## Background
A start-up will sell fresh, detailed pictures of the ground. It needs a small Earth-imaging satellite with a telescope, and its first customers are waiting for images, so the first units must fly soon. Fifty a year are planned. It is a premium product: a failed unit costs more than a dear one.

## Goals
- From 500 km, separate ground details 1.2 m apart.
- Turn the view by 30° within a minute, and go on doing so after any one of the devices that turn it has failed.
- Make 130 W in full sun, on a 28 V supply.
- Send images at 8.2 GHz. The link needs 0.32 m² of antenna aperture, and must follow a ground station up to 55° from the camera's line of sight, in any direction, while the camera stays on its target.
- Take commands in S band and at 430 to 440 MHz, whichever way the satellite faces.

## Constraints
- The launcher's bay is 1,250 × 1,000 mm and 1,150 mm high.
- The launcher holds the satellite at four points on 352 × 374 mm centres, with M6 screws. It gives 28 V and 12 A to let go, through a plug that pulls out.
- At most 70 kg at launch.
- 10 g in any direction during launch; no resonance under 35 Hz.
- It leaves the launcher at 0.3 m/s or more, and stays switched off until it is free.
- Vacuum, −40 to 65 °C, and no repair after launch.
- The maker is a precision metal shop. It can't lay up composites, and fifty a year pay for no moulds or dies.

# The design

## What the numbers ask for
Detail sets the aperture: 1.22 × 0.55 µm × 500 km / 1.2 m = 0.28 m. I take 340 mm, which allows 0.99 m and leaves room for imperfect mirrors.

A bought solar cell gives 2.4 V × 0.4 A = 0.96 W, so 130 W needs 136 cells. I fit 144, as eight strings of 18.

At about 63 kg, 10 g is 6.2 kN. With the centre of mass taken 350 mm above the joint, a diagonal push pulls one corner with 6.2 × 0.35 / 0.514 = 4.2 kN, or 4.5 kN if it also lifts at the worst angle. Each corner gets an M8 bolt in a 12 kN release nut, and a cone in a cup for the shear.

## Fitting a wing and a dish into the bay
The body is a box, 500 × 506 × 530 mm, with the telescope looking out of the top. Cells on the walls lose: 144 of them cover 0.43 m², and a wall has 0.27 m². So a wing of three panels, each 348 × 538 mm, folds against one side and reaches 130 mm beyond it.

The dish goes on the opposite side. A rigid dish of 0.32 m² is 638 mm across. Parked face up, with the body, the folded wing and an 11 mm gap, the width is 500 + 130 + 11 + 638 = 1,279 mm, too much for the bay. I choose an umbrella: sixteen tube ribs carry metal mesh, open to 708 mm and fold up to a radius of 164 mm. The stowed width is then about 1,160 mm.

## A telescope that stays in focus
Two mirrors would be simpler, but leave a curved image. With three, the secondary's curvature can equal the sum of the other two (1/163 = 1/815 + 1/204), which flattens it. Two flats fold the beam under the backplate. The focal length is 408 × 6.4 × 1.12 = 2.9 m.

Glass mirrors on an aluminium frame lose. Ten kelvin would move the secondary by 339 mm × 23.6 × 10⁻⁶ × 10 = 0.08 mm, and the image about fifty times as far, 4 mm; the focus slide has 2 mm each way. So mirrors, struts and backplate are all aluminium 6061, and scale together. The mirrors are machined to their conics, nickel-plated, polished and silvered. Fifteen heaters, 60 W in all, hold the telescope at 20 °C. It hangs from three titanium legs, which leak about 4 W across 60 K; aluminium ones would leak 90 W.

## Turning the satellite
Three reaction wheels would do until one failed. Four in a pyramid leave three working axes after any loss. Each steel flywheel stores 7.6 × 10⁻⁴ kg m² × 524 rad/s = 0.4 N m s. At 0.03 N m each, the four give 4 × 0.577 × 0.03 = 0.07 N m about a level axis. With 10 kg m² assumed for the satellite, 30° takes 2√(0.52 / 0.007) = 17 s, and about 25 s at half the torque. With a wheel lost, the worst axis gets 0.816 × 0.03 = 0.024 N m, and takes about 30 s. Magnetic rods unload the wheels.

## One drive for three joints
The wing's root and both gimbal axes share a drive: a frameless motor of 0.1 N m and a 100:1 strain wave gear. It gives 0.1 × 100 × 0.7 = 7 N m, within the gear's 7.8, and 19.6 N m at peak. Thin-section bearings of 3.4 kN carry the barrel between two ears. In orbit it meets only friction, inertia and the stiffness of its cables. On the ground the open wing weighs on its root with 9.81 × (2 × 0.22 + 1.1 × 0.62 + 0.8 × 1.02) = 19 N m, so a rig must carry it.

The wing also turns endlessly after the Sun, on a stepper with a larger gear: 19 N m at half its holding torque. Slip rings pass the array's 3.2 A.

For launch, one pin 72 mm from the dish's axis locks both gimbal axes. Two hardened 6 mm pins in each saddle can take 50 N m: 50 / 0.026 = 1.9 kN each, or 68 MPa, and 49 MPa on the aluminium, which yields at 276.

## Opening once, without fail
A motor at each panel fold would add wiring for a single movement. Torsion springs do it, with 0.27 N m each folded and 0.11 N m open, against dampers. Tapered pins then lock the leaves on their stops. Two cords hold the folded wing in four cups until hot knives cut them. One linear actuator opens all sixteen ribs, by moving a grooved spool 36 mm.

## What fifty a year does to the shapes
With no moulds, the main pieces are milled, turned, sawn or laser-cut. Walls start as 6 mm plate and are pocketed to a 1.2 mm floor with 2.5 mm ribs; every inside corner takes a cutter. The hinge leaves are 7075, for strength. Panel skins are 0.3 mm sheet on bought honeycomb. Two shrouds in the camera are sintered from PA12, insulators are turned from polycarbonate, and antenna arms are bent from bronze wire.

Motors, gears, bearings, slip rings, battery, radios, computer, star trackers and release nuts are bought.

## Wiring, assembly and access
Fourteen break connectors let walls, deck, gimbal and wing be wired on the bench. Cables cross the gimbal axes in loops that wind like a clock spring.

Posts, feet, battery and drive electronics go on the base plate. The inner deck follows with wheels and radios, then the camera in its top frame, the harness and the baffle. Three walls come next, then dish and wing. The back wall is plugged in and closed last, and comes off for access.

## Check against the brief
The model that follows still lacks the second launch pin and the stronger cells named here, which must be in it before release.
- **Detail:** 0.99 m by aperture. Two pixels must also fit into 1.2 m × 2.9 m / 500 km = 7 µm, so the detector, whose pixels aren't specified yet, needs 3.5 µm or less; real sharpness is to be tested.
- **Turning, and one failure:** met by calculation, 17 s and about 30 s; settling is to be tested.
- **Power:** 144 × 0.96 = 138 W, square to the Sun, but missed when hot: cells lose about 0.25 % per kelvin above 28 °C, which leaves 125 W at 65 °C. Stronger cells are needed. The baffle can shade cells, which is to be tested. Heaters, radios, computer and sensors together draw about 118 W before the wheels, so over a whole orbit heating and sending must be rationed.
- **Aperture:** met by calculation if the rim is straight between the ribs; that is to be tested. The mesh starts 117 mm from the axis, outside the hub, and ends 1 mm short of the ribs' ends: 16 × 0.3388² × tan 11.25° − 0.044 = 0.321 m². Ending 4 mm sooner, it would leave 0.31 m² and miss by about 2 %. That spares nothing for a rim that draws in between the ribs, so the open mesh is to be measured, and the ribs lengthened if it falls short.
- **Following a station:** missed on one side. The dish tilts 65° both ways along the front-to-back line and 130° away from the body, but not towards it. For a station on the wing's side the satellite must first make half a turn about its line of sight, and its detector, which gathers each line as the ground moves past, is one that scans both ways. The telescope blocks a beam tilted 55° towards the body, so I ask the buyer: is that turn, which also turns the picture, acceptable?
- **Commands:** to be tested. S band has helices facing up and down, and a stub in front. For 430 to 440 MHz there is only the helix in front, which may not reach behind the satellite. If it doesn't, a second antenna must go on the back wall. Body and front helix take 840 of the bay's 1,000 mm, which leaves it about 160 mm at launch, too little for another such helix, so it must unfold.
- **Bay:** met, about 1,160 × 900 × 1,015 mm.
- **Launcher:** met, with M6 feet on 352 × 374 mm centres and 4 × 3 = 12 A to let go, while the battery isn't charging.
- **Mass:** the budget is 55 kg, but all-aluminium parts bring my estimate to 63 kg. Both meet 70; the first unit must be weighed.
- **10 g:** the pull is 4.5 of the release nuts' 12 kN, but the bolts' preload, which must exceed it, is still to be worked out; the rest is to be tested.
- **35 Hz:** missed without friction; the rest is to be tested. I estimate 37 Hz for the stowed dish, but only while friction holds its gears; without it, 30 Hz. Both are rough, so a second launch pin must bring it to 40 Hz, and hold it (40 / 30)² = 1.8 times as stiffly; its place is to be worked out, and it too must let go.
- **Leaving:** met. Four springs give 6.8 J over 20 mm, so √(2 × 6.8 / 63) = 0.46 m/s.
- **Off until free:** met, by three separation switches on three feet.
- **Temperature:** met by calculation for the legs in the cold; the rest is to be tested. With the frame at −40 °C and the camera at 20 °C, blades of grade 2 titanium would bend to about 270 MPa, their yield. The legs are of grade 5: a tenth stiffer, it reaches about 300 MPa, but yields at 830. Heaters can't cool a hot camera, so its warmest state must be worked out, and a radiator added if it passes 20 °C.
- **Vacuum, no repair:** not shown. What springs and actuators can spare over friction and stiff, cold cables must be worked out, then tested.
- **Cost:** not costed. Cells, mesh and mirrors need much handwork.

design.py (build123d, millimetres) builds the pieces and their assembly, and ends with product, the parts list, where each made piece names the folder of its shop programs. Its other words: bodies: what moves as one, the first standing still; joins: how the copies of a body hold; joints: a tree, each at 0 in the pose drawn; stops: copies that meet at the end of a range; loops: pins that close a linkage; couples: gears, screws, belts and cables; springs: their two ends; cables: drawn only; order: each copy with the way it comes from, and how far; show: about six seconds of the product at work; slings: cloth or cord fast to two bodies; yearly: how many are made in a year; spec: the ratings, loads, sizes and flows of such a product; drives: what moves each axis; tools: tool points with their payload; balances: it walks, flies, swims or balances; tolerances: datums, sizes and fits that matter, by piece. Part 1 of 7:

FILE: design.py
"""Optical imaging microsatellite: bus, telescope, three-panel wing, gimballed umbrella reflector."""

import math
from collections import namedtuple
from contextlib import contextmanager
from functools import cache

from build123d import *


# ISO 4762 socket cap screws, all set with vacuum-grade thread lock: pitch, clearance hole, counterbore, head, key
METRIC = {3: (0.5, 3.4, 6, 5.5, 2.5), 4: (0.7, 4.5, 8, 7, 3), 5: (0.8, 5.5, 10, 8.5, 4), 6: (1, 6.6, 11, 10, 5), 8: (1.25, 9, 15, 13, 6)}
BOND, RETAIN = 0.1, 0.03  # play on the diameter of a bonded seat, and of a pin set in retaining compound
LEAD_IN = 0.4
DRY_FILM = 0.015  # bonded PTFE on the hinge pins, moving leaves and pushers, which slide in vacuum
PIN, PIN_L, LONG_PIN_L, PIN_DEPTH = 3, 10, 20, 6.5  # ISO 2338 dowels, set in retaining compound
SHEAR_PIN, SHEAR_PIN_L, LONG_SHEAR_PIN_L, SHEAR_PIN_DEPTH = 6, 16, 30, 10  # ISO 8734, hardened: a pair takes the launch lock's 50 N m through a saddle
PULL_PIN, PULL_THREAD = 4, (2.5, 5)  # dowels with a thread to draw them by, set in low-strength thread lock
PIN_HOLES = [d + RETAIN for d in (PIN, PULL_PIN, SHEAR_PIN)]
BUSH_BORE, BUSH_D, BUSH_L, BUSH_SQUEEZE = 3.8, 5.5, 6, 0.2  # silicone sleeves line the holes that leads pass
LEAD_HOLE, HARNESS_HOLE, HARNESS_BUSH_L, BUSH_WALL = 12, 30, 12, 1.5  # plugs pass the harness holes
BREAK, BREAK_FOOT, BREAK_NOSE, BREAK_WAY = (24, 12, 9), 6, (18, 5, 4), 4  # break connectors, at which walls, gimbal and wing are unplugged
PITCH_LOOP, ROLL_LOOP, ROOT_LOOP, ROOT_LOOP_R, ARRAY_BREAK_X, ARRAY_Y = 112, 104, 100, 17, 40, 145  # where each service loop starts on its axis, and the array's lead
Gear = namedtuple("Gear", "d width pcd screws pitch cup boss floor bore cup_pcd hub hub_h shaft set_z")  # strain wave cup sets
GEAR, WING_GEAR, RATIO = Gear(50, 6, 44, 6, 35.56, 18.5, 23, 3, 11, 17, 14.6, 4, 6, 8), Gear(60, 6.5, 54, 12, 43.18, 21.4, 27.2, 3.6, 11, 19, 18.8, 4.6, 8, 8.8), 100

# Bus
BUS_W, BUS_D, BUS_H, BUS_Z = 500, 506, 530, 106
BUS_TOP, BUS_MID = BUS_Z + BUS_H, BUS_Z + BUS_H / 2
WALL_T, WALL_FLOOR, WALL_RIB, WALL_BORDER, WALL_CELLS = 6, 1.2, 2.5, 18, 8  # pockets on the inside
POCKET_R = 6.5
WALL_PITCH = (BUS_W - 2 * WALL_BORDER - 4) / WALL_CELLS, (BUS_H - 2 * WALL_BORDER - 2) / WALL_CELLS
FRAME_W, FRAME_D, FRAME_T, FRAME_RIM = BUS_W - 2 * WALL_T, BUS_D - 2 * WALL_T, 18, 15
FLOOR_Z, DECK_T = BUS_Z + FRAME_T, 3
DECK_Z = BUS_TOP + DECK_T
SCREW_ROW, SCREW_PITCH = BUS_H / 2 - 6, 100
FACE_COLUMN, FACE_PITCH = 240, 105  # front and back walls
SIDE_COLUMN, SIDE_PITCH, SIDE_STAGGER = 241, 108, 17  # wing and antenna walls
NOTCH_X, NOTCH_CORNER, NOTCH_W, NOTCH_H = 85, 238, 16, 18  # the handling frame grips the bus here
POST, POST_L = 16, BUS_H - 2 * FRAME_T
POST_X, POST_Y = (FRAME_W - POST) / 2, (FRAME_D - POST) / 2
GRID, BASE_FLOOR, BASE_RIB = 56, 1.5, 2.5  # units bolt to the crossings of the base plate's ribs
PILLAR_AT, PILLAR_D, SHELF_Z, SHELF_T, SHELF_W = (154, 70), 12, 320, 14, 2 * POST_X - POST  # the inner deck is ribbed on the same grid
SHELF_LUG, SHELF_LUGS, SHELF_MID_LUG = 16, (-158, -72, 72, 158), 38  # they brace the inner deck and lead its heat into the walls
SHELF_WING_LUGS = -76, -26, 26, 76  # these hold the wing wall, just over the wing drive
TIE_HOLE = 2.8  # blanket ties and vents
FRONT_TIES = [(-126, 30), (-157, -29), (-126, -92), (-194, -162), (-126, -162), (-86, -158), (-76, -121), (-13, -93), (-194, -220), (-126, -220),
              (-93, -211), (-6, -158), (1, -211), (61, -92), (65, -13), (44, 7), (24, -13), (124, -121), (175, -92), (206, -39), (175, 30),
              (175, 87), (206, 161), (175, 209), (125, 242), (62, 209), (-12, 209), (-155, 152), (-126, 88)]
SIDE_TIES = [(-70, 218), (-8, 165), (64, 165), (172, 8), (180, -6), (-172, -168), (-208, -205), (-113, -160), (64, 8), (-124, 181), (124, 218), (-147, -199)]
PLUG_WINDOW_AT, PLUG_WINDOW, PLUG_WINDOW_R, ARMING_L = (-183, 110), 10, 3.5, 14  # remove-before-flight plug
VENT_AT, VENT_D = (-151, -90), 12

FOOT_AT, FOOT_W, FOOT_FRONT, FOOT_BACK, FOOT_T = (176, 187), 92, 45, 145, 8
FOOT_CROSS, FOOT_ARM, FOOT_FILLET = 72, 18, 18
FOOT_BORE, FOOT_ROOF, FOOT_CORE, FOOT_CORE_R, SOLE_FLOOR = 21, 12, 13, 26.5, 2  # one release bolt a foot
CONE_D, CONE_H, CONE_SEAT, CONE_ANGLE, SHEAR_CUP_D, SHEAR_CUP_H = 22, 6, 3, 20, 28, 8  # dry-filmed cones take the shear, and can't jam
RELEASE_D, RELEASE_H, RELEASE_FLANGE, RELEASE_SCREW = 28, 42, (42, 42, 4), 16  # release nut
FOOT_HOLES = [(x, y) for x in (-35, 35) for y in (-34, 60, 134)]  # M6 to the launcher
GUIDE_Y, GUIDE_D, GUIDE_H, GUIDE_PIN, GUIDE_L = 88, 42, 24, 28, 60
GUIDE_BORE, GUIDE_NECK, GUIDE_SCREW_R, PUSHER_D, PUSHER_HEAD, PUSH_STROKE, STOP_WASHER = 22, 14, 16, 10, 4, 20, (5.3, 15, 1.2)
PUSH_WIRE, PUSH_D, PUSH_FREE, PUSH_L = 3.5, 38, 100, BUS_Z - FOOT_T - GUIDE_H - PUSHER_HEAD
PUSH_COILS = {"Strong separation spring": 6, "Light separation spring": 10}  # 160 N on the antenna side and 96 N opposite: together they push within 10 of the stowed centre of mass
UMBILICAL_AT, UMBILICAL_D, UMBILICAL_L, UMBILICAL_SCREW = (28, 235), 14, 22, 14  # the launcher's plug pulls out of it at separation
PATCH_AT, PATCH, PATCH_SCREW = (-56, 229), (36, 36, 10), 24  # navigation antenna, on the side away from the Earth
SWITCH_AT, SWITCH_SIZE, SWITCH_HOLES = (235, 185), (16, 40, 14), [(0, -14), (0, 14)]  # three feet each hold a switch's plunger in until they are left behind

# The secondary's curvature is the sum of the other two, so the image is flat and lies square on the detector
# It is all of one metal, so it stays in focus while heaters hold backplate, primary, struts and hub at 20 C, each by its own thermistor
# The mirrors are cut to their conics and plated; the figuring of the nickel against an interferometer is their polish
AXIS_X, APERTURE_R = 17, 212
BAFFLE_R, BAFFLE_T, BAFFLE_Z, BAFFLE_H = 236, 0.8, 644, 349
RING_FOOT_R, RING_WEB, RING_LIP, RING_H, RING_SCREW_R = 226, 2.5, 2.5, 17, 219
BENCH_Z, BENCH_T, BENCH_FLOOR, BENCH_RIBS, BENCH_RIM, BENCH_HUB, BENCH_BORE = 533, 37, 1.5, (21, 8), 9, 40, 60  # camera backplate
BENCH_FLAT, BENCH_STRUT_R, BENCH_LEG_R = 48, 210, 228
LEG_R, LEG_W, LEG_T, LEG_FLANGE, LEG_BLADE, LEG_SCREW = 220, 36, 14, 9, 2.5, 12
LEG_H = BUS_TOP - FRAME_T - BENCH_Z - BENCH_T
STRUT_ANGLES, LEG_ANGLES = (0, 120, 240), (60, 180, 300)
M1_D, M1_HOLE, M1_EDGE, M1_CURVE, M1_CONIC, M1_SEAT_R = 340, 80, 28, 815, -0.979, 110  # primary mirror
M1_POCKETS = ((48, 98, 6, 7), (122, 165, 12, 14))  # inner and outer radius, count, depth
FLEXURE_D, FLEXURE_H, FLEXURE_BLADE, FLEXURE_FOOT, FLEXURE_HEAD, FLEXURE_FILLET = 24, 28, 0.8, 2.5, 1.5, 3.2  # the blades stand tangent, and let the primary grow
FLEXURE_SPIGOT, FLEXURE_PILOT, FLEXURE_PLUG, FLEXURE_PIN, FLEXURE_SINK = 12, 10, 8, 9, BENCH_T - 15
CHIMNEY_D, CHIMNEY_WALL, CHIMNEY_L, CHIMNEY_SEAT = 64, 1, 230, 10  # inner baffle; with the secondary's it hides the sky from the detector
STRUT_R, STRUT_T, STRUT_KNEE, STRUT_SCREWS, STRUT_PIN_R = 208, 10, 700, (189, 202), 180
STRUT_WIDTHS = 35, 22, 20  # at foot, knee and head: the secondary sways at 120 Hz, well above the wheels' 83
SPIDER_D, SPIDER_T, SPIDER_Z, SPIDER_HOLE, SPIDER_STRUT_R, SPIDER_MIRROR_R, SPIDER_BOSS = 118, 6, 978, 24, 46, 30, (11, 6)
M2_D, M2_H, M2_FACE, M2_BORE, M2_CURVE, M2_CONIC = 68, 30, 10, 52, 163.2, -1.689
SHROUD, SHROUD_WALL = [(72, 1.5), (72, 27), (96, 35), (96, 40), (115, 73)], 1.5  # the secondary's baffle: bores, and their depths under the hub
M2_SHIM = 1  # lapped for spacing and tilt; the secondary is then centred on an interferometer and pinned to its hub
BEAM = 45  # the folded beam lies this far under the backplate
FOLD1_L, FOLD1_W, FOLD1_Y, FOLD_SCREWS, FOLD_PINS, FOLD_TAIL = 36, 26, -20, (42, 54), (35.5, 60.5), 65
FOLD2_W, FOLD2_Y, FOLD2_H, FOLD2_OFFSET, FOLD2_FACING = 20, 8, BEAM + 12, 20.9, 150
M3_R, M3_D, M3_LAND, M3_T, M3_UNDER, M3_CURVE, M3_CONIC, MIRROR_SCREW, M3_PIN = 172, 104, 0.5, 14, 26, 204.2, -0.6, 6, 12.5
COVER_X, COVER_W, COVER_H, COVER_WALL, COVER_SCREWS, SNOUT = (-192, 70), 110, 76, 1.2, [(-198, 0), (30, -61), (30, 61)], (77, 28, 22)
HEATER, BENCH_HEATER, HEATER_R, HUB_HEATER_R, HEATER_IN, FROM_KNEE = (14, 44, 0.3), (20, 80, 0.3), 125, 47, 8, (-32, 200)
WRAP_T, WRAP_ROOM, WRAP_ENDS = 1, 2, (12, 22)  # the struts' insulation leaves room for heaters and leads, and ends short of foot and head
FOCUS_ANGLE, FOCUS_R, FOCUS_TRAVEL, FOCUS_MOTOR_R = 120, 112, 2, 151
RAIL_L, RAIL_W, RAIL_H, RAIL_PITCH, CARRIAGE, CARRIAGE_HOLES = 60, 9, 6.5, 20, (28.9, 20, 10), (5, 7.5)  # miniature profile rail 9
CARRIER_L, CARRIER_W, CARRIER_H, CARRIER_LEG, CARRIER_BASE = 40, 40, 50, 6, 3.5
NEMA, NEMA_L, NEMA_PITCH, NEMA_PILOT, LEAD_D, LEAD_L, LEAD, NUT_D, NUT_T, NUT_PCD = 42.3, 34, 31, 22, 8, 48, 2, 22, 3.5, 16  # NEMA 17, Tr8 x 2
MOTOR_PLATE_T, DETECTOR, DETECTOR_SCREW = 8, (12, 40, 28), 15

# Reaction wheels: four in a pyramid, each in a shut can that keeps the vapour of its grease in
WHEEL_D, WHEEL_BASE_T, WHEEL_PILOT_H, WHEEL_CAN, WHEEL_CAN_T, WHEEL_CAN_H, WHEEL_LIP, WHEEL_PCD = 120, 4, 2.2, 100, 1.2, 31, 4.5, 2 * GRID
FLYWHEEL_D, FLYWHEEL_RIM, FLYWHEEL_H, FLYWHEEL_WEB, FLYWHEEL_BORE, FLYWHEEL_Z, FLYWHEEL_PCD = 92, 10, 20, 3, 12, 26, 21
WHEEL_STATOR_Z, WHEEL_BEARINGS = 12, (2, 34)
BALANCE_HOLES = 6  # set screws in these trim each rotor to grade G 1 on the balancing machine; they are not drawn
WHEEL_AT, WHEEL_WAY, SKEW, STAND_T, STAND_BAR, STAND_BACK, STAND_CENTRE = 3 * GRID, 3.5 * GRID, 54.7, 8, 11, 45.5, (14, 53)
STAND_SCREW = WHEEL_PCD / 2 * math.cos(math.radians(45))  # a wheel's stands lie on diagonals of the grid

# Bought electronics: place, and length and width between the screws, and height
UNITS = {"Battery": ((GRID, -2.5 * GRID), (2 * GRID, GRID, 130)), "Power unit": ((0, -3 * GRID), (2 * GRID, 2 * GRID, 42)), "Computer": ((0, 0), (2 * GRID, 2 * GRID, 32)),
         "X-band transmitter": ((0, 3.5 * GRID), (2 * GRID, GRID, 30)), "Transceiver": ((2.5 * GRID, 0), (GRID, 2 * GRID, 24)), "Fibre gyro": ((-2.5 * GRID, GRID / 2), (GRID, GRID, 50))}
UNIT_SOCKETS = {"Battery": (1, 0), "Power unit": (22, 0), "Computer": (11, 1), "X-band transmitter": (2, 3), "Transceiver": (2, 5), "Fibre gyro": (1, 0)}  # micro-D, SMA
SOCKET, PLUG, SOCKET_PITCH = (12.3, 4.7, 4), (23.8, 7.6), (26, 15)  # micro-D 15, MIL-DTL-83513
UNIT_FLANGE, UNIT_INSET, JACK_D, PLUG_H = 4, 7, 6.3, 12
TRAY_AT, TRAY, TRAY_H, TRAY_WALL, TRAY_FLOOR, TRAY_BOSS, TRAY_LID_T = (0, GRID), 4 * GRID + 16, 33, 2, 1.5, 8, 1
BOARD, BOARD_T, BOARD_HOLE, BOARD_AT, HEADER_H = 96, 1.6, 43, 54, 10
HEADERS = {"supply": (-26, -40), "wheel": (0, -40), "rod": (26, -40), "joint": (-16, 40), "stepper": (20, 40)}  # Micro-Fit 3.0
ROD_D, ROD_AXIS, ROD_OUT_L, ROD_IN_L, ROD_V, CLAMP_L, CLAMP_W, CLAMP_T, CLAMP_SCREW = 14, 11, 486, 400, 70, 12, 36, 4, 14  # magnetic torque rods
ROD_SHELF_Y, ROD_CLAMP, ROD_WALL_U, ROD_LEAD_U = -1.5 * GRID, 182, 190, 215
TRACKER_BODY, TRACKER_L, TRACKER_HOOD, TRACKER_RIM, TRACKER_FLANGE, TRACKER_SCREW = 48, 58, 52, 88, 64, 27
TRACKER_UNDER, TRACKER_BACK = (-80, -169), (-86, -154)  # the second looks out of the back wall, clear of dish and wing
MONITOR_AT, MONITOR_D, MONITOR_HOOD, MONITOR_L, MONITOR_SCREW = (185, -185), 24, 56, 50, 33  # a small camera watches the reflector open
SUN_AT, SUN_D, SUN_SCREW = [(-197, -177), (-132, -177)], 34, 13

# Wing hold-downs. A 1.5 Vectran cord runs from a tensioner through a seat's eye, turns down to the cup and crosses the knife in it, and so
# draws the seat's cone into the cup with 150 N. It goes on through a ferrule at the stack's edge and a tie rod to the cup, seat and tensioner
CUPS_AT, CUP_D, CUP_LUG, CUP_H, CUP_SCREW_R, CUP_MOUTH, CUP_ANGLE = [(u, v) for u in (-164, 164) for v in (-53, 181)], 27, 12, 28.5, 17.5, 12, 30
KNIFE_D, KNIFE_Z, KNIFE_L, KNIFE_BLADE, CORD_HOLE, CORD_Z = 8, 4, 13, (1, 6, 6.5), 2.5, 21.5
SEAT_D, SEAT_BOSS, SEAT_CONE = 34, 14, 3
CUP_NECK, CORD_EYE, EYE_R, SEAT_EYE_Z = 16, 2, 1, 3.8
# The cord passes a hollow bolt and is knotted at its tail, in the open at the stack's edge. The nut is then wound until the spring is 27 long and
# pulls 195 N, of which a millimetre of creep costs 18. When the cord is cut, the bolt's head stops on the block
TENSION_AT, TENSION_ANGLE, TENSION_AXIS, TENSION_FOOT, TENSION_POST = 44, 15, 9.2, (25, 30, 2.5), (10, 16, 17)
DRAW_BOLT, DRAW_THREAD, DRAW_HEAD, DRAW_NUT, DRAW_FLATS, DRAW_WASHER = (8, 60), 22, 5.3, 4, 13, (8.4, 16, 1.6)  # ISO 4014, 4035 and 7089
TENSION_WIRE, TENSION_COIL, TENSION_COILS, TENSION_FREE, TENSION_FITTED, TENSION_TRAVEL = 2.2, 14, 7, 38, 30, 4

# Small antennas and posts
STUB_AT, STUB_L, STUB_D, STUB_FLANGE, STUB_SCREW = (-25, -54), 44, 9, (14, 32, 3), 11
STUB_GAP, STUB_BUSH, STUB_PIN = 3, 7, 4  # the insulator under the rod
TOOLING_AT, TOOLING_L = (-234, -51), 27
HORN_BOX, HORN_BOX_EAR, HORN_BOX_SCREWS, HORN_TOP_AT, HORN_TOP_H, HORN_LOW_AT, HORN_LOW_H = 64, 14, (25, 39), (-209, -185), 65, (210, 0), 44
HORN_H, HORN_MOUTH, HORN_STEM, HORN_FOOT, HORN_BORE, HORN_SCREW_R = 51, 54, 34, 48, 26, 18.5
TRUSS_AT, TRUSS_W, TRUSS_H, TRUSS_L, TRUSS_BAR, TRUSS_BASE, TRUSS_TILT, TRUSS_SCREWS = (-199, 212), 92, 62, 70, 7, 3, 15, (33, 17)
TRUSS_WINDOW = 11, 44, 4.2
UHF_R, UHF_L, UHF_WIRE, UHF_ROOT, UHF_START, UHF_MAST, UHF_WALL, UHF_HUB, UHF_FLANGE, UHF_SCREW_R = 90, 240, 3.5, 12, 30, 16, 1, 36, 52, 22
# A helix is fed through its mast. In the insulating tip the cable's core joins a long arm and the short one clockwise of it, and its braid the other two.
# One loop is larger and one smaller than resonance, which sets them apart in phase. A small helix's arms are soldered to the mast at the root.
# The large one's end open in an insulating collar: three quarters of a wave long, they match the cable from 410 to 445 MHz
UHF_END, HELIX_END, MAST_BORE, FEEDER_HOLE = 11.7, 3.7, 5, 2.5  # the arms end this far from the axis
UHF_PHASE, HELIX_PHASE, UHF_SEAT, UHF_SPIGOT = 0.05, 0.03, 5, 25
UHF_MAST_L = UHF_ROOT + UHF_L - 6 - UHF_SEAT
HELIX_R, HELIX_L, HELIX_WIRE, HELIX_ROOT, HELIX_MAST, HELIX_HUB, HELIX_SHANK = 22, 66, 1.5, 3, 9, 16, 26
HELIX_Y, HELIX_Z, HELIX_UNDER, HELIX_BRACKET = 270, 942, (97, -224), (26, 14)
BAFFLE_RIB, BAFFLE_RIB_Z = (26, 6, 1), 658  # a channel up each side carries a helix, and covers its lead
BAFFLE_RIB_L, BAFFLE_RIB_Y = BAFFLE_Z + BAFFLE_H - BAFFLE_RIB_Z, math.sqrt(BAFFLE_R ** 2 - (BAFFLE_RIB[0] / 2 - BAFFLE_RIB[2]) ** 2) + BAFFLE_RIB[1]
COAX_Y, COAX_Z = BAFFLE_R + 3, HELIX_Z - HELIX_SHANK - 28  # the lead passes the deck, and enters the channel, here

# Joint drive
BARREL_D, BARREL_L, SADDLE, SADDLE_SCREWS, SADDLE_PIN = 58, 135, 26, (7, 9), 13
WEB = (-22, 17)  # the barrel's middle wall
RING_BEARING, SMALL_BEARING = (40, 52, 7), (8, 16, 5)  # thin section bearing; 688
SMALL_SEAT, RING_SEAT, RING_JOURNAL = SMALL_BEARING[1] - 0.006, RING_BEARING[1] - 0.01, RING_BEARING[0] + 0.01  # M6 housings, k5 shaft
TIGHT_JOURNAL, FREE_JOURNAL = SMALL_BEARING[0] + 0.005, SMALL_BEARING[0] - RETAIN  # k5; the pair's other ring slides
FREE_SEAT = SMALL_BEARING[1] + 0.02  # a bearing that is pressed on its shaft slides in here with retaining compound, so no force passes its balls
PRELOAD = (8.2, 10.6, 1)  # a wave spring pushes that ring home, and retaining compound then fixes it against the launch's shaking
END_WASHER, SPOT_D, SPOT, DRILL_POINT = (3.2, 9, 0.8), 3.1, 0.5, 0.3  # a 118 degree point, in diameters
STATOR_D, STATOR_L, WINDING_L, AIR_GAP_D, ROTOR_BORE, ROTOR_L, DRIVE_STATOR_Z = 40, 8, 15.2, 25.5, 17, 12, 23  # frameless motor 40 x 8
RESOLVER_D, RESOLVER_GAP, RESOLVER_BORE, RESOLVER_Z, RESOLVER_L = 44, 32, 20, 42, 10
STATOR_SEAT, RESOLVER_SEAT, MAGNET_SEAT, RESOLVER_NOSE = STATOR_D + 0.05, RESOLVER_D + 0.05, ROTOR_BORE - 0.04, RESOLVER_BORE - 0.04  # bonded
SPAN, STUB_PCD, STUB_PIN_R, EAR_WEB, EAR_RECESS, CUP_RING_T = 138, 22, 12, 5, 30, 5
DRIVE_SOCKET_L, DRIVE_PLUG, DRIVE_PLUG_NOSE = 10, (11, 14), (9, 6)  # the drive's leads end in its hollow stub, and are plugged through the ear
DRIVE_SHIM = 0.5  # the drive is this much shorter than its fork; the shim is chosen to the gap that is measured
FORK_W, FORK_BASE, FORK_EAR, FORK_AXIS, FORK_GROOVE = 60, 7, 13, 37, (8, 3.6)

# Wing drive; z runs from the wall into the bus
ROLLER_BEARING, ROLLER_PITCH, ROLLER_D, ROLLER_PCD, ROLLER_SINK, ROLLER_Z = (35, 95, 15), 66, 6, (45, 83), 4.4, 0.5  # crossed roller bearing
SADA_D, SADA_FLANGE, SADA_PCD, SADA_BODY, SADA_OUT_D, SADA_OUT_T, SADA_LEAD_Z, SADA_CUP_Z = 116.8, 10, 106, 78, 56, 6, 24.7, 48
SLIP_D, SLIP_HUB, SLIP_BORE, SLIP_Z, SLIP_L, SLIP_COLLAR, SLIP_PCD, SLIP_POST, SADA_BORE = 72, 40, 30, 29, 12, 6, 58, (2.5, 6, 7), 20
HOME_R, HOME_D, HOME_L, MAGNET = 72, 6, 14, (4, 2)  # a Hall switch in the wall finds the turntable's zero
SADA_SHOULDER, SADA_SPLINE_Z = ROLLER_Z + ROLLER_BEARING[2], SADA_CUP_Z + WING_GEAR.cup
SADA_L, SADA_PLATE_T, SADA_PLATE_PCD = SADA_SPLINE_Z + WING_GEAR.width + 6, 7, 69
WING_MOTOR_L, WING_MOTOR_SHAFT, WING_MOTOR_FLAT = 48, (5, 24), (2, 15)  # NEMA 17

# Wing
WING_Z = 237
TABLE_L, TABLE_W, TABLE_T, TABLE_HUB, TABLE_RAIL = 186, 56, 3, 1 + WALL_T + ROLLER_Z, 4
ROOT_X = BUS_W / 2 + 1 + TABLE_T + FORK_AXIS
BLOCK, YOKE_T, YOKE_H, YOKE_Y, YOKE_TAB, YOKE_GRIP = (50, 44, 12), 9, 26, 127, 28, 18.5
PANEL_X = ROOT_X + SADDLE + BLOCK[2] + YOKE_T
PANEL_L, PANEL_W, PANEL_T, PANEL_GAP, SKIN_T = 348, 538, 13, 49, 0.3
INSERT_L, INSERT_W, INSERT_ROWS, LEAF_SCREW, YOKE_SCREW = 22, 40, (6, 14), 13, 8
FOLD_Y = (113, 207)
PANEL_FITTINGS = [((YOKE_Y, YOKE_SCREW), (FOLD_Y[0], LEAF_SCREW)), ((FOLD_Y[0], LEAF_SCREW), (FOLD_Y[1], LEAF_SCREW)), ((FOLD_Y[1], LEAF_SCREW), None)]
CELL_L, CELL_W, CELL_T, CELL_GAP, CELL_BUS, ROW, COLUMN = 50.8, 58.4, 0.3, 1.2, 5, 59.6, 107.5
CELL_START, CELL_SPLIT = (19, 7, 21), 49  # the polyimide film under the cells and their interconnectors are not drawn
CELLS_LEFT_OUT = [{(0, 0), (2, -2), (2, 2), (2, -4)}, {(0, -2), (0, 2), (2, 0)}, set()]  # column, row
SNUBBER_D, SNUBBER_H, SNUBBER_SHANK, SNUBBERS = 11, 11, 6, [(48, 0), (286, -133), (286, 133)]
POST_INSERT_D = 22  # spreads a post's load into the core
PANEL_SPARE = [(292, -217, 5), (283, -233, 2.5), (301, -233, 2.5)]
TIE_X, TIE_D, TIE_WALL, TIE_AXIS, TIE_CLAMP, TIE_CLAMP_Y = (48, 298), 5, 0.5, 7, (26, 10, 2.5), 263
FERRULE_D, FERRULE_HEAD, FERRULE_SEAT = 8, 4, 5
KNUCKLE = PANEL_T / 2 + SNUBBER_H  # a fold's axis above or below the panels' middle
LEAF_W, LEAF_PLATE, LEAF_GRIP, LEAF_BACK, BOSS_R, CHEEK, LUG, LEAF_PLAY = 44, 5, 20.5, 16.5, 15.5, 5.5, 5.5, 0.2
PIVOT_D, PIVOT_FLAT, PIVOT_END, DAMPER_D, DAMPER_L, DAMPER_HUB, DAMPER_SCREW = 5, 2, 8, 24, 14, 10, 9  # with two dampers a fold opens in 5 s
LOCK_R, LOCK_D, LOCK_L, LOCK_SEAT, KNOB_D, KNOB_TOP, KNOB_TONGUE = 10, 10, 18.6, 8, 14, 22, 5
LOCK_PIN, LOCK_PIN_L, LOCK_HOLE, LOCK_CONE, LOCK_TAPER, LOCK_CATCH = 6, 12, 5.6, 5.1, 5, 3.4  # its 5 degree cone wedges the leaves on their stop faces
LOCK_REST, LOCK_TRAVEL, LOCK_FLOAT, LOCK_STEM = 4.1, 4.5, 0.5, 25  # pulled and turned a quarter, the knob rests on the body
LOCK_WIRE, LOCK_COIL, LOCK_COILS, LOCK_FREE, LOCK_FITTED = 0.5, 4.7, 7, 13.5, 10
LOCK_BACK = LOCK_PIN_L - CHEEK - LEAF_PLAY - LOCK_CATCH
COIL_WIRE, COIL_R, COIL_TURNS, COIL_PITCH, COIL_LEG, COIL_PRELOAD, ARBOR = 1.4, 8.5, 13, 1.5, 20, 120, (5.2, 14, 21)  # 0.11 N m open, 0.27 N m and 1090 MPa folded

# Gimbal and reflector
PITCH_X, PITCH_Z = -614, 155
ROLL_Z = PITCH_Z + SADDLE + FORK_AXIS
CRADLE_EAR, CRADLE_L, CRADLE_H, CRADLE_T, CRADLE_SCREW = 24, 86, 88, 12, 32
CRADLE_PIN = 20  # the ears are dowelled to the plate, and then reamed in line for the drive
BOOM_D, BOOM_WALL, BOOM_FLANGE, BOOM_FLANGE_T, BOOM_SCREWS, BOOM_SLEEVE = 64, 2, 88, 8, (31, 24), 30
BRACKET_W, BRACKET_D, BRACKET_FACE, BRACKET_WEB, BRACKET_ENDS, BRACKET_PAD = 86, 45, 2.5, 3, (12, 8), (10, 66)  # takes the boom's moment into base plate and inner deck
PARK_Z, EAR_RELIEF = 38, (3.5, 14)  # the fork parks on a screw's head in the cradle plate
LATCH_R, LATCH_PIN, LATCH_STROKE, ARM_T, ARM_END, ARM_GAP, STAY_T, STAY_END, STAY_ANGLE, STAY_SCREW = 72, 6, 8, 4, 12, 2.5, 10, 7, 17, 88  # launch lock; its pin ends in a window of the hub
STAY_BAR, STAY_FOOT = 12, 12
PULLER_D, PULLER_L, PULLER_SCREW, PULLER_ROOM, PULLER_LEAD = 20, 34, 13.5, (10, 22), 9
BOOM_L = -BUS_W / 2 - PITCH_X - CRADLE_L - CRADLE_T - 2 * BOOM_FLANGE_T
RIBS, RIB_PHASE, HINGE_R, HINGE_Z, RIB_FOLD, RIB_PIN = 16, -3.5, 104, 358, 60, (4, 24)
RIB_D, RIB_WALL, RIB_SLOPE, RIB_BEND, RIB_RADIUS, RIB_ENDS, RIB_START, RIB_CAP = 14, 1, 10.5, 15.5, 770, (19, 23), 9, 2
DISH_FOCUS = 694  # the ribs lie within 0.4 of a paraboloid of focal length 336
LEVER_L, LEVER_W, LEVER_BOSS, LEVER_NECK, LEVER_NOSE, LEVER_SPIGOT = 36, 14, 6.5, 6, 5, 15
NOSE_R, NOSE_Z = HINGE_R - LEVER_L * math.cos(math.radians(RIB_FOLD / 2)), LEVER_L * math.sin(math.radians(RIB_FOLD / 2))
SPOOL_R, SPOOL_ROOT, SPOOL_H, SPOOL_STROKE = 74, 61, 16, 2 * NOSE_Z
HUB_R, HUB_BODY, HUB_BORE, HUB_PLATE, HUB_LEDGE, HUB_SLOT, HUB_SCREW_R = 115, 91, 88, 2.5, 4, 15, 111
HUB_BOSS_R, HUB_BOSS_H, HUB_BOSS_BORE, FLOOR_WINDOW = SPOOL_ROOT - 5, 3.5, 30, 26  # the floor is thick over the pedestal, so that the stowed reflector doesn't rock
HUB_FLOOR = -NOSE_Z - SPOOL_H / 2
PEDESTAL_D, PEDESTAL_WALL, PEDESTAL_FLOOR, PEDESTAL_FLANGE, PEDESTAL_PCD = 60, 1.5, 8, 80, 70
ARM_Z = HINGE_Z + HUB_FLOOR - HUB_PLATE - ARM_T
PEDESTAL_H, STAY_Z = ARM_Z - ROLL_Z - SADDLE, ARM_Z - ARM_GAP - STAY_T
DRUM_R, DRUM_T, DRUM_Z, DRUM_TOP, DRUM_LID_T, DRUM_SEAM, STRAP_W = 97, 0.5, 368, 491, 3, 1, 14
LID_POST_D, LID_POST_R, LID_POST_L = 8, 84, DRUM_TOP - DRUM_LID_T - HINGE_Z + HUB_FLOOR - HUB_PLATE
ACTUATOR_L, ACTUATOR_ROD = 86, 10
FEED_COLLAR, FEED_COLLAR_H, FEED_D, FEED_H, FEED_BORE, FEED_FLOOR, FEED_SCREW_R = 52, 22, 20, 108, 16, 12, 19
PROBE_Z, PROBE_ANGLE, PROBE, PROBE_HOLE = FEED_FLOOR + 9, 120, (1.3, 5.5), (2.2, 6)  # a pin across the guide, a quarter wave over its floor, launches TE11
LAUNCHER_D, LAUNCHER_W, LAUNCHER_R = 6, 8, 33
CORE_D, CORE_L, CORE_COLLAR = FEED_BORE - 0.2, FEED_H - FEED_FLOOR - 0.5, (24, 3)  # set in silicone at the mouth only, so it shrinks freely
STALK_D, STALK_ROD, STALK_ROOT, STALK_L, STALK_HEAD, HEAD_FLOOR, HEAD_WALL = 9, 100, 30, 44, 22, 5, 1.6
SUB_D, SUB_HUB, SUB_H = 110, 40, 14
SUB_WALL, SUB_RIM, SUB_COVER_T = 1, 2.5, 0.3  # head and subreflector are hollow, and weigh 50 g
GORE_T, GORE_START, GORE_GAP = 0.5, 17, 0.5

UP, DOWN = (0, 0, 1), (0, 0, -1)
ON, UNDER = (Align.CENTER, Align.CENTER, Align.MIN), (Align.CENTER, Align.CENTER, Align.MAX)


# ---------------------------------------------------------------- patterns and features

def sin(angle):
    return math.sin(math.radians(angle))


def cos(angle):
    return math.cos(math.radians(angle))


def tan(angle):
    return math.tan(math.radians(angle))


def ring(radius, count, start=0, centre=(0, 0)):
    return [(centre[0] + radius * cos(start + 360 * k / count), centre[1] + radius * sin(start + 360 * k / count)) for k in range(count)]


def corners(x, y, centre=(0, 0)):
    return [(centre[0] + i * x, centre[1] + j * y) for i in (-1, 1) for j in (-1, 1)]


def moved(spots, x, y, turn=0):
    return [(x + u * cos(turn) - v * sin(turn), y + u * sin(turn) + v * cos(turn)) for u, v in spots]


def aim(point, way=UP, x=None):
    return Plane(origin=point, x_dir=x, z_dir=way).location


def on(spots, z=0, way=UP):
    """Mouths of holes in a level face that looks up or down."""
    return [aim((x, y, z), way, (1, 0, 0)) for x, y in spots]


def radial(radius, z, *angles):
    """Mouths of holes that point at the z axis."""
    return [aim((radius * cos(a), radius * sin(a), z), (cos(a), sin(a), 0), UP) for a in angles]


def drill(mouths, d, depth):
    with Locations(*mouths):
        Cylinder(d / 2, depth, align=UNDER, mode=Mode.SUBTRACT)


def tap(mouths, size, depth, blind=True):
    drill(mouths, size, depth)
    if blind:
        drill(mouths, size - METRIC[size][0], depth + 3 * METRIC[size][0])


def clear(mouths, size, depth, sink=0):
    drill(mouths, METRIC[size][1], depth)
    if sink:
        drill(mouths, METRIC[size][2], sink)


def ream(mouths, depth=PIN_DEPTH, pin=PIN):
    drill(mouths, pin + RETAIN, depth)


def eye_mouths(radius, z, angle):
    return radial(math.sqrt(radius ** 2 - (CORD_EYE / 2 + EYE_R) ** 2) - 0.05, z, angle, angle + 180)


def cord_eye(mouths):
    """A cross hole through a round boss, both its mouths rounded."""
    lip = CORD_EYE / 2 + EYE_R
    with BuildSketch(Plane.XZ) as section:
        with Locations((0, -EYE_R)):
            Rectangle(lip, 2 * EYE_R, align=Align.MIN)
        with Locations((lip, -EYE_R)):
            Circle(EYE_R, mode=Mode.SUBTRACT)
    drill(mouths[:1], CORD_EYE, (mouths[1].position - mouths[0].position).length)
    add([mouth * Solid.revolve(section.sketch.face(), 360, Axis.Z) for mouth in mouths], mode=Mode.SUBTRACT)


def turned(*points):
    """Revolves an outline of (radius, z) about Z."""
    with BuildSketch(Plane.XZ) as outline:
        Polygon(*points, align=None)
    revolve(outline.sketch, axis=Axis.Z)


def waffle(pitch_x, pitch_y, rib, pads, z, depth):
    """Lightening pockets from z up; a cell is quartered round the pads (x, y, radius) that fittings bolt to."""
    def free(x, y, w, h):
        return all(math.hypot(max(abs(u - x) - (w - rib) / 2, 0), max(abs(v - y) - (h - rib) / 2, 0)) >= r for u, v, r in pads)
    cells = [((i + 0.5 - WALL_CELLS / 2) * pitch_x, (j + 0.5 - WALL_CELLS / 2) * pitch_y) for i in range(WALL_CELLS) for j in range(WALL_CELLS)]
    whole = [c for c in cells if free(*c, pitch_x, pitch_y)]
    quarters = [q for c in cells if c not in whole for q in corners(pitch_x / 4, pitch_y / 4, c) if free(*q, pitch_x / 2, pitch_y / 2)]
    pockets = []
    for spots, share in ((whole, 1), (quarters, 0.5)):
        with BuildSketch() as pocket:
            RectangleRounded(pitch_x * share - rib, pitch_y * share - rib, POCKET_R)
        room = Solid.extrude(pocket.face(), (0, 0, depth))
        pockets += [Pos(x, y, z) * room for x, y in spots]
    add(pockets, mode=Mode.SUBTRACT)


def pads(spots, radius):
    return [(x, y, radius) for x, y in spots]


def round_off(sketch, radius, *points):
    fillet([sketch.vertices().sort_by_distance((*p, 0))[0] for p in points], radius)


def wire_path(points, radii):
    """Straights and bends through corner points: (start, middle or None, end) of each."""
    runs, last = [], points[0]
    for a, b, c, radius in zip(points, points[1:], points[2:], radii):
        back, ahead = (a - b).normalized(), (c - b).normalized()
        half = math.radians(back.get_angle(ahead)) / 2
        leg = radius / math.tan(half)
        runs += [(last, None, b + back * leg), (b + back * leg, b + (back + ahead).normalized() * (radius / math.sin(half) - radius), b + ahead * leg)]
        last = b + ahead * leg
    return runs + [(last, None, points[-1])]


# ---------------------------------------------------------------- bus structure

FACE_SCREWS = [(k * FACE_PITCH, s * SCREW_ROW) for k in range(-2, 3) for s in (-1, 1)] + [(s * FACE_COLUMN, k * SCREW_PITCH) for k in range(-2, 3) for s in (-1, 1)]
SIDE_SCREWS = [(k * SIDE_PITCH, s * SCREW_ROW) for k in range(-2, 3) for s in (-1, 1)] + [(s * SIDE_COLUMN, k * SCREW_PITCH + SIDE_STAGGER) for k in range(-2, 3) for s in (-1, 1)]
STUB_HOLES, CLAMP_HOLES, SUN_HOLES = [(0, -STUB_SCREW), (0, STUB_SCREW)], [(0, -CLAMP_SCREW), (0, CLAMP_SCREW)], [(0, -SUN_SCREW), (0, SUN_SCREW)]
CUP_HOLES, TRACKER_HOLES, BOOM_HOLES, MONITOR_HOLES = ring(CUP_SCREW_R, 2, 90), corners(TRACKER_SCREW, TRACKER_SCREW), corners(*BOOM_SCREWS), ring(MONITOR_SCREW, 2, 90)
SADA_AT, BOOM_AT, SADA_HOLES = (0, WING_Z - BUS_MID), (0, PITCH_Z - BUS_MID), ring(SADA_PCD / 2, 4, 45)
OUT_CLAMPS = [(s * (ROD_OUT_L - CLAMP_L - 2) / 2, ROD_V) for s in (-1, 1)]
IN_CLAMPS = [-ROD_CLAMP, ROD_CLAMP]
FEET = [(sx * FOOT_AT[0], sy * FOOT_AT[1], 90 + sy * 90) for sx in (-1, 1) for sy in (-1, 1)]
RELEASE_HOLES, GUIDE_HOLES, UMBILICAL_HOLES, PATCH_HOLES = corners(RELEASE_SCREW, RELEASE_SCREW), ring(GUIDE_SCREW_R, 3, 90), ring(UMBILICAL_SCREW, 2), ring(PATCH_SCREW, 2)
PUSHERS = [s for x, y, turn in FEET for s in moved([(0, GUIDE_Y)], x, y, turn)]
SWITCHES = corners(*SWITCH_AT)[1:]
BRACKET_FOOT, BRACKET_HEAD = [(s * 30, depth) for s in (-1, 1) for depth in (22, 38)], [(-20, 10), (20, 10)]  # across, and in from the wall
SHELF_ROW, STAY_HOLES = SHELF_Z + SHELF_T / 2 - BUS_MID, [(s * STAY_SCREW, STAY_Z + STAY_T / 2 - BUS_MID) for s in (-1, 1)]
BACK_LUGS, SIDE_LUGS, WING_LUGS = ([(u, SHELF_ROW) for u in row] for row in (SHELF_LUGS, (*SHELF_LUGS, -SHELF_MID_LUG, SHELF_MID_LUG), SHELF_WING_LUGS))
DECK_WAYS = [(AXIS_X, -COAX_Y), (AXIS_X, COAX_Y), HORN_TOP_AT]
RING_SCREWS = ring(RING_SCREW_R, 8, 22.5)
LEG_SCREWS = [s for a in LEG_ANGLES for s in moved([(LEG_R, -LEG_SCREW), (LEG_R, LEG_SCREW)], 0, 0, a)]
TRAY_SCREWS = corners(2 * GRID, 2 * GRID)


def unit_holes(name):
    length, width, _ = UNITS[name][1]
    return corners(length / 2, width / 2)


def from_wall(spots):
    """The boom bracket's screws, seen from above."""
    return [(depth - FRAME_W / 2, y) for y, depth in spots]


def wall(width, screws, m3=(), sunk=(), bores=(), ties=(), notched=False, window=None):
    """Outer face on z = 0. m3: tapped for fittings; sunk: for screws from outside; bores: (x, y, d)."""
    keep = pads(m3, 4) + pads(sunk, 6) + [(x, y, d / 2 + 2) for x, y, d in bores] + (pads([window], PLUG_WINDOW) if window else [])
    with BuildPart() as part:
        with BuildSketch() as outline:
            Rectangle(width, BUS_H)
            if notched:
                with Locations(*corners(NOTCH_X, BUS_H / 2)):
                    RectangleRounded(NOTCH_W, 2 * NOTCH_H, 3.5, mode=Mode.SUBTRACT)
                with Locations(*corners(width / 2, BUS_H / 2)):
                    RectangleRounded(width - 2 * NOTCH_CORNER + NOTCH_W, 2 * NOTCH_H, 3.5, mode=Mode.SUBTRACT)
            if window:
                with Locations(window):
                    RectangleRounded(PLUG_WINDOW, PLUG_WINDOW, PLUG_WINDOW_R, mode=Mode.SUBTRACT)
        extrude(amount=-WALL_T)
        clear(on([*screws, *sunk]), 4, WALL_T, sink=4)
        for spots, d in ((m3, 3), (ties, TIE_HOLE)):
            if spots:
                drill(on(spots), d, WALL_T)
        for x, y, d in bores:
            drill(on([(x, y)]), d, WALL_T)
        waffle(*WALL_PITCH, WALL_RIB, keep, -WALL_T, WALL_T - WALL_FLOOR)
    return part.part


def make_front_wall():
    return wall(BUS_W, FACE_SCREWS, m3=corners(*TRUSS_SCREWS, TRUSS_AT) + moved(STUB_HOLES, *STUB_AT) + moved(STUB_HOLES, *TOOLING_AT),
                bores=[(*TRUSS_AT, LEAD_HOLE), (*STUB_AT, BUSH_D)], ties=FRONT_TIES, notched=True, window=PLUG_WINDOW_AT)


def make_back_wall():  # goes on last, and comes off for access
    return wall(BUS_W, FACE_SCREWS, m3=[s for v in IN_CLAMPS for s in moved(CLAMP_HOLES, ROD_WALL_U, v, 90)] + moved(TRACKER_HOLES, *TRACKER_BACK), sunk=BACK_LUGS,
                bores=[(*TRACKER_BACK, TRACKER_BODY + 1)], notched=True)


WALL_LEADS, HOME_AT = [(ROD_LEAD_U, ROD_V), *CUPS_AT, *SUN_AT], (HOME_R, SADA_AT[1])


def make_wing_wall():
    fittings = [s for spots, holes in ((CUPS_AT, CUP_HOLES), (SUN_AT, SUN_HOLES), (OUT_CLAMPS, CLAMP_HOLES)) for at in spots for s in moved(holes, *at)]
    return wall(FRAME_D, SIDE_SCREWS, m3=fittings, sunk=moved(SADA_HOLES, *SADA_AT) + WING_LUGS, ties=SIDE_TIES,
                bores=[(*SADA_AT, SADA_OUT_D + 2), (*VENT_AT, VENT_D), (*HOME_AT, HOME_D + BOND), *[(*at, BUSH_D) for at in WALL_LEADS]])


LATCH_LEAD = (-STAY_SCREW, STAY_Z - PULLER_LEAD - BUS_MID)


def make_antenna_wall():
    return wall(FRAME_D, SIDE_SCREWS, m3=moved(MONITOR_HOLES, *MONITOR_AT), sunk=SIDE_LUGS,
                bores=[(*BOOM_AT, HARNESS_HOLE), *[(*at, METRIC[5][1]) for at in moved(BOOM_HOLES, *BOOM_AT) + STAY_HOLES], (*MONITOR_AT, BUSH_D), (*LATCH_LEAD, BUSH_D)])


def frame_edge_holes(screw_z):
    tap([aim((k * FACE_PITCH, s * FRAME_D / 2, screw_z), (0, s, 0)) for k in range(-2, 3) for s in (-1, 1)]
        + [aim((s * FRAME_W / 2, k * SIDE_PITCH, screw_z), (s, 0, 0)) for k in range(-2, 3) for s in (-1, 1)], 4, 10)
    for x, depth in ((NOTCH_X, 8), (NOTCH_CORNER, 1.5)):  # sockets for the handling frame
        drill([aim((u, v, FRAME_T / 2), (0, v, 0)) for u, v in corners(x, FRAME_D / 2)], 4.8, depth)


BASE_SLOTS = [(s * (FRAME_W / 2 - 10), y, 13, length) for s, y, length in ((-1, -162, 76), (-1, 144, 40), (1, 144, 40))] + [(*at, 76, 16) for at in corners(158, FRAME_D / 2 - 11.5)]

def make_base_plate():
    feet, bolted = corners(*FOOT_AT), corners(*PILLAR_AT) + from_wall(BRACKET_FOOT)
    nuts = [s for at in feet for s in moved(RELEASE_HOLES, *at)]
    under = [s for holes, at in ((TRACKER_HOLES, TRACKER_UNDER), (corners(*HORN_BOX_SCREWS), HORN_LOW_AT), *[(SWITCH_HOLES, at) for at in SWITCHES], (UMBILICAL_HOLES, UMBILICAL_AT), (PATCH_HOLES, PATCH_AT)) for s in moved(holes, *at)]
    keep = (pads(feet, SHEAR_CUP_D / 2 + 2) + pads(nuts, 4) + pads(bolted, 6) + pads(under, 3) + pads(PUSHERS, PUSHER_D / 2 + 2)
            + [(*TRACKER_UNDER, TRACKER_BODY / 2 + 2), (*HELIX_UNDER, 8), (*HORN_LOW_AT, 6)])
    with BuildPart() as part:
        Box(FRAME_W, FRAME_D, FRAME_T, align=ON)
        clear(on(feet, FRAME_T), 8, FRAME_T)
        drill(on(feet, 0, DOWN), SHEAR_CUP_D + RETAIN, SHEAR_CUP_H)
        clear(on(corners(POST_X, POST_Y) + bolted, 0, DOWN), 5, FRAME_T, sink=6)
        tap(on(moved(TRAY_SCREWS, *TRAY_AT) + moved(unit_holes("Battery"), *UNITS["Battery"][0]) + nuts, FRAME_T), 4, 10)
        tap(on(under, 0, DOWN), 3, 8)
        drill(on([TRACKER_UNDER], FRAME_T), TRACKER_BODY + 1, FRAME_T)
        drill(on([HELIX_UNDER], FRAME_T), HELIX_MAST + BOND, FRAME_T)
        drill(on([UMBILICAL_AT], FRAME_T), UMBILICAL_D + 0.2, FRAME_T)
        drill(on([*SWITCHES, HORN_LOW_AT, PATCH_AT], FRAME_T), BUSH_D, FRAME_T)
        frame_edge_holes(BUS_H / 2 - SCREW_ROW)
        waffle(GRID, GRID, BASE_RIB, keep, 0, FRAME_T - BASE_FLOOR)
        with BuildSketch():
            for x, y, length, width in BASE_SLOTS:
                with Locations((x, y)):
                    RectangleRounded(length, width, POCKET_R - 0.2)
        extrude(amount=FRAME_T - BASE_FLOOR, mode=Mode.SUBTRACT)
    return part.part


def make_top_frame():
    with BuildPart() as part:
        Box(FRAME_W, FRAME_D, FRAME_T, align=ON)
        drill(on([(AXIS_X, 0)], FRAME_T), 2 * APERTURE_R, FRAME_T)
        with BuildSketch(mode=Mode.PRIVATE) as windows:
            Rectangle(FRAME_W - 2 * FRAME_RIM, FRAME_D - 2 * FRAME_RIM)
            Rectangle(FRAME_W, 70, mode=Mode.SUBTRACT)
            with Locations((AXIS_X, 0)):
                Circle(APERTURE_R + FRAME_RIM, mode=Mode.SUBTRACT)
                Rectangle(200, FRAME_D, mode=Mode.SUBTRACT)
                Rectangle(FRAME_W, 260, align=(Align.MIN, Align.CENTER), mode=Mode.SUBTRACT)
            with Locations((0, -127), (0, 127)):
                Rectangle(FRAME_W, 6, mode=Mode.SUBTRACT)
            fillet(windows.vertices(), POCKET_R)
        for window in windows.faces():  # the corner under the horn keeps a floor
            extrude(window, amount=FRAME_T - 6 * window.is_inside(HORN_TOP_AT), dir=UP, mode=Mode.SUBTRACT)
        clear(on(corners(POST_X, POST_Y), FRAME_T), 5, FRAME_T, sink=6)
        clear(on(moved(LEG_SCREWS, AXIS_X, 0), FRAME_T), 4, FRAME_T, sink=5)
        tap(on(moved(RING_SCREWS, AXIS_X, 0), FRAME_T), 4, 11)
        tap(on(corners(*HORN_BOX_SCREWS, HORN_TOP_AT), FRAME_T), 3, FRAME_T, blind=False)
        drill(on(DECK_WAYS, FRAME_T), BUSH_D, FRAME_T)
        frame_edge_holes(FRAME_T - BUS_H / 2 + SCREW_ROW)
    return part.part


def make_deck():
    with BuildPart() as part:
        Box(FRAME_W, FRAME_D, DECK_T, align=ON)
        drill(on([(AXIS_X, 0)], DECK_T), 2 * APERTURE_R, DECK_T)
        clear(on(moved(RING_SCREWS, AXIS_X, 0), DECK_T), 4, DECK_T)
        clear(on(corners(*HORN_BOX_SCREWS, HORN_TOP_AT), DECK_T), 3, DECK_T)
        drill(on(DECK_WAYS, DECK_T), BUSH_D, DECK_T)
    return part.part


def post(hand):
    with BuildPart() as part:
        Box(POST, POST, POST_L)
        tap([aim((FACE_COLUMN - POST_X, hand * POST / 2, k * SCREW_PITCH), (0, hand, 0)) for k in range(-2, 3)]
            + [aim((POST / 2, hand * (SIDE_COLUMN - POST_Y), k * SCREW_PITCH + SIDE_STAGGER), (1, 0, 0)) for k in range(-2, 3)], 4, POST, blind=False)
        tap([aim((0, 0, s * POST_L / 2), (0, 0, s)) for s in (-1, 1)], 5, 11)
        clear([aim((POST / 2, 0, SHELF_ROW), (1, 0, 0))], 4, POST, sink=4.5)
    return part.part


def make_left_post():
    return post(1)


def make_right_post():
    return post(-1)


def make_pillar():
    with BuildPart() as part:
        Cylinder(PILLAR_D / 2, SHELF_Z - FLOOR_Z, align=ON)
        tap([aim((0, 0, 0), DOWN), aim((0, 0, SHELF_Z - FLOOR_Z))], 5, 11)
    return part.part


SHELF_UNITS = [name for name in UNITS if name != "Battery"]
STANDS = [(x, y, math.degrees(math.atan2(-y, -x))) for x, y in corners(WHEEL_AT, WHEEL_AT)]  # each wheel leans toward the middle
STAND_HOLES, SHELF_CLAMPS = [s for stand in STANDS for s in moved(corners(STAND_SCREW, STAND_SCREW), *stand)], [s for x in IN_CLAMPS for s in moved(CLAMP_HOLES, x, ROD_SHELF_Y)]
SHELF_WAYS = corners(1.5 * GRID, GRID / 2) + corners(1.5 * GRID, 2.5 * GRID) + corners(3.5 * GRID, GRID / 2) + [(s * GRID / 2, 1.5 * GRID) for s in (-1, 1)]  # cells left open for the harness


def make_inner_deck():
    half, middle = SHELF_W / 2, SHELF_T / 2
    with BuildPart() as part:
        with BuildSketch() as plan:
            Rectangle(SHELF_W, SHELF_W)
            Rectangle(FRAME_W / 2, 2 * SHELF_MID_LUG + SHELF_LUG, align=(Align.MAX, Align.CENTER))
            with Locations(*[(0, v) for v in SHELF_LUGS]):
                Rectangle(FRAME_W / 2, SHELF_LUG, align=(Align.MAX, Align.CENTER))
            with Locations(*[(0, v) for v in SHELF_WING_LUGS]):
                Rectangle(FRAME_W / 2, SHELF_LUG, align=(Align.MIN, Align.CENTER))
            with Locations(*[(u, 0) for u in SHELF_LUGS]):
                Rectangle(SHELF_LUG, FRAME_D / 2, align=(Align.CENTER, Align.MIN))
            with Locations(*ring(half - SHELF_LUG / 2, 2)):  # to the corner posts
                Rectangle(SHELF_LUG, FRAME_D - 1)
            fillet([v for v in plan.vertices() if abs(max(abs(v.X), abs(v.Y)) - half) < 0.01], POCKET_R)
            with Locations(*SHELF_WAYS):
                RectangleRounded(GRID - BASE_RIB, GRID - BASE_RIB, POCKET_R, mode=Mode.SUBTRACT)
        extrude(amount=SHELF_T)
        waffle(GRID, GRID, BASE_RIB, pads(corners(*PILLAR_AT), 5) + pads(SHELF_CLAMPS, 3), 0, SHELF_T - BASE_FLOOR)
        clear(on(corners(*PILLAR_AT) + from_wall(BRACKET_HEAD), SHELF_T), 5, SHELF_T)
        clear(on(STAND_HOLES, SHELF_T), 4, SHELF_T)
        drill(on(corners(WHEEL_WAY, WHEEL_WAY), SHELF_T), LEAD_HOLE, BASE_FLOOR)
        tap(on(SHELF_CLAMPS, SHELF_T), 3, 8)
        tap(on([s for name in SHELF_UNITS for s in moved(unit_holes(name), *UNITS[name][0])], SHELF_T), 4, 10)
        tap([aim((s * FRAME_W / 2, v, middle), (s, 0, 0)) for s, lugs in ((-1, SIDE_LUGS), (1, WING_LUGS)) for v, _ in lugs] + [aim((u, FRAME_D / 2, middle), (0, 1, 0)) for u, _ in BACK_LUGS]
            + [aim((x, y, middle), (x, 0, 0)) for x, y in corners(half, POST_Y)], 4, 10)
    return part.part


def make_boom_bracket():
    """An open box; its back lies on the wall at z = 0, the boom's axis on z."""
    low, high, (pad, pad_top) = FLOOR_Z - PITCH_Z, SHELF_Z - PITCH_Z, BRACKET_PAD
    with BuildPart() as part:
        with Locations((0, (low + high) / 2)):
            Box(BRACKET_W, high - low, BRACKET_D, align=ON)
        for floor, start in ((pad, BRACKET_ENDS[0]), (BRACKET_FACE, pad_top)):
            with BuildSketch(Plane.XY.offset(floor)):
                with Locations((0, low + start)):
                    RectangleRounded(BRACKET_W - 2 * BRACKET_WEB, high - low - start - BRACKET_ENDS[1], POCKET_R, align=(Align.CENTER, Align.MIN))
            extrude(amount=BRACKET_D, mode=Mode.SUBTRACT)
        drill(on([(0, 0)], pad), HARNESS_HOLE + 4, pad)
        tap(on([s for s in BOOM_HOLES if s[1] > 0], 0, DOWN), 5, pad, blind=False)
        tap(on([s for s in BOOM_HOLES if s[1] < 0], 0, DOWN), 5, pad + 3)
        for end, spots, thick in zip((low, high), (BRACKET_FOOT, BRACKET_HEAD), BRACKET_ENDS):
            tap([aim((x, end, z), (0, end, 0)) for x, z in spots], 5, thick, blind=False)
    return part.part


def make_foot():
    with BuildPart() as part:
        with BuildSketch():
            with Locations((0, (FOOT_BACK - FOOT_FRONT) / 2)):
                RectangleRounded(FOOT_W, FOOT_BACK + FOOT_FRONT, 3)
        extrude(amount=FOOT_T)
        with BuildSketch() as cross:
            Rectangle(FOOT_CROSS, FOOT_ARM)
            Rectangle(FOOT_ARM, FOOT_CROSS)
            round_off(cross, FOOT_FILLET, *corners(FOOT_ARM / 2, FOOT_ARM / 2))
        extrude(amount=BUS_Z)
        drill(on([(0, 0)], 0, DOWN), FOOT_BORE, BUS_Z - FOOT_ROOF)  # catches the release bolt
        clear(on([(0, 0)], BUS_Z), 8, FOOT_ROOF)
        drill(on([(0, 0)], BUS_Z), CONE_D + RETAIN, CONE_SEAT)
        drill(on(ring(FOOT_CORE_R, 4), 0, DOWN), FOOT_CORE, BUS_Z - 5)  # lightening
        with BuildSketch():  # lightening
            with Locations(*[(s * 32, 97) for s in (-1, 1)]):
                RectangleRounded(22, 58, POCKET_R)
            with Locations((0, 126)):
                RectangleRounded(36, 30, POCKET_R)
            with Locations((0, 55)):
                RectangleRounded(52, 28, POCKET_R)
        extrude(amount=FOOT_T - SOLE_FLOOR, mode=Mode.SUBTRACT)
        clear(on(FOOT_HOLES, 0, DOWN), 6, FOOT_T)
        clear(on(moved(GUIDE_HOLES, 0, GUIDE_Y), 0, DOWN), 3, FOOT_T, sink=4)
    return part.part


def make_shear_cone():
    r, bore = CONE_D / 2, METRIC[8][1] / 2
    with BuildPart() as part:
        turned((bore, -CONE_SEAT), (r - LEAD_IN, -CONE_SEAT), (r, LEAD_IN - CONE_SEAT), (r, 0), (r - CONE_H * tan(CONE_ANGLE), CONE_H), (bore, CONE_H))
    return part.part


def make_shear_cup():
    r, mouth = SHEAR_CUP_D / 2, CONE_D / 2 + 0.01
    with BuildPart() as part:
        turned((mouth, 0), (r, 0), (r, SHEAR_CUP_H - LEAD_IN), (r - LEAD_IN, SHEAR_CUP_H), (mouth - SHEAR_CUP_H * tan(CONE_ANGLE), SHEAR_CUP_H))
    return part.part


SPRING_SEAT, PUSHER_END = PUSH_D / 2 - PUSH_WIRE + 0.04, FOOT_T + GUIDE_L - GUIDE_NECK - PUSH_STROKE  # the spring's end coils grip their seats


def make_spring_guide():
    with BuildPart() as part:
        turned((0, 0), (GUIDE_D / 2, 0), (GUIDE_D / 2, GUIDE_H), (SPRING_SEAT, GUIDE_H), (SPRING_SEAT, GUIDE_H + PUSH_WIRE),
               (GUIDE_PIN / 2, GUIDE_H + 2 * PUSH_WIRE), (GUIDE_PIN / 2, GUIDE_L - 1), (GUIDE_PIN / 2 - 1, GUIDE_L), (0, GUIDE_L))
        drill(on([(0, 0)], 0, DOWN), GUIDE_BORE, GUIDE_L - GUIDE_NECK)
        drill(on([(0, 0)], GUIDE_L), PUSHER_D, GUIDE_NECK)
        tap(on(GUIDE_HOLES, 0, DOWN), 3, 8)
    return part.part


def make_pusher():
    """Its face is z = 0. A washer on its stem ends the stroke while the spring still presses, so nothing flies off."""
    stem, end, seat = PUSHER_D / 2 - 0.04 - DRY_FILM, PUSHER_END - BUS_Z, -PUSHER_HEAD - 2
    with BuildPart() as part:
        turned((0, end), (stem - LEAD_IN, end), (stem, end + LEAD_IN), (stem, seat), (SPRING_SEAT, seat), (SPRING_SEAT, -PUSHER_HEAD), (PUSH_D / 2, -PUSHER_HEAD), (PUSH_D / 2, -1), (PUSHER_D / 2, 0), (0, 0))
        tap(on([(0, 0)], end, DOWN), 5, 11)
    return part.part


def make_separation_spring():
    with BuildPart() as part:
        Cylinder(PUSH_D / 2, PUSH_L, align=ON)
        Hole(PUSH_D / 2 - PUSH_WIRE)
    return part.part


# ---------------------------------------------------------------- telescope

def make_baffle():
    with BuildPart() as part:
        Cylinder(BAFFLE_R, BAFFLE_H, align=ON)
        Hole(BAFFLE_R - BAFFLE_T)
    return part.part
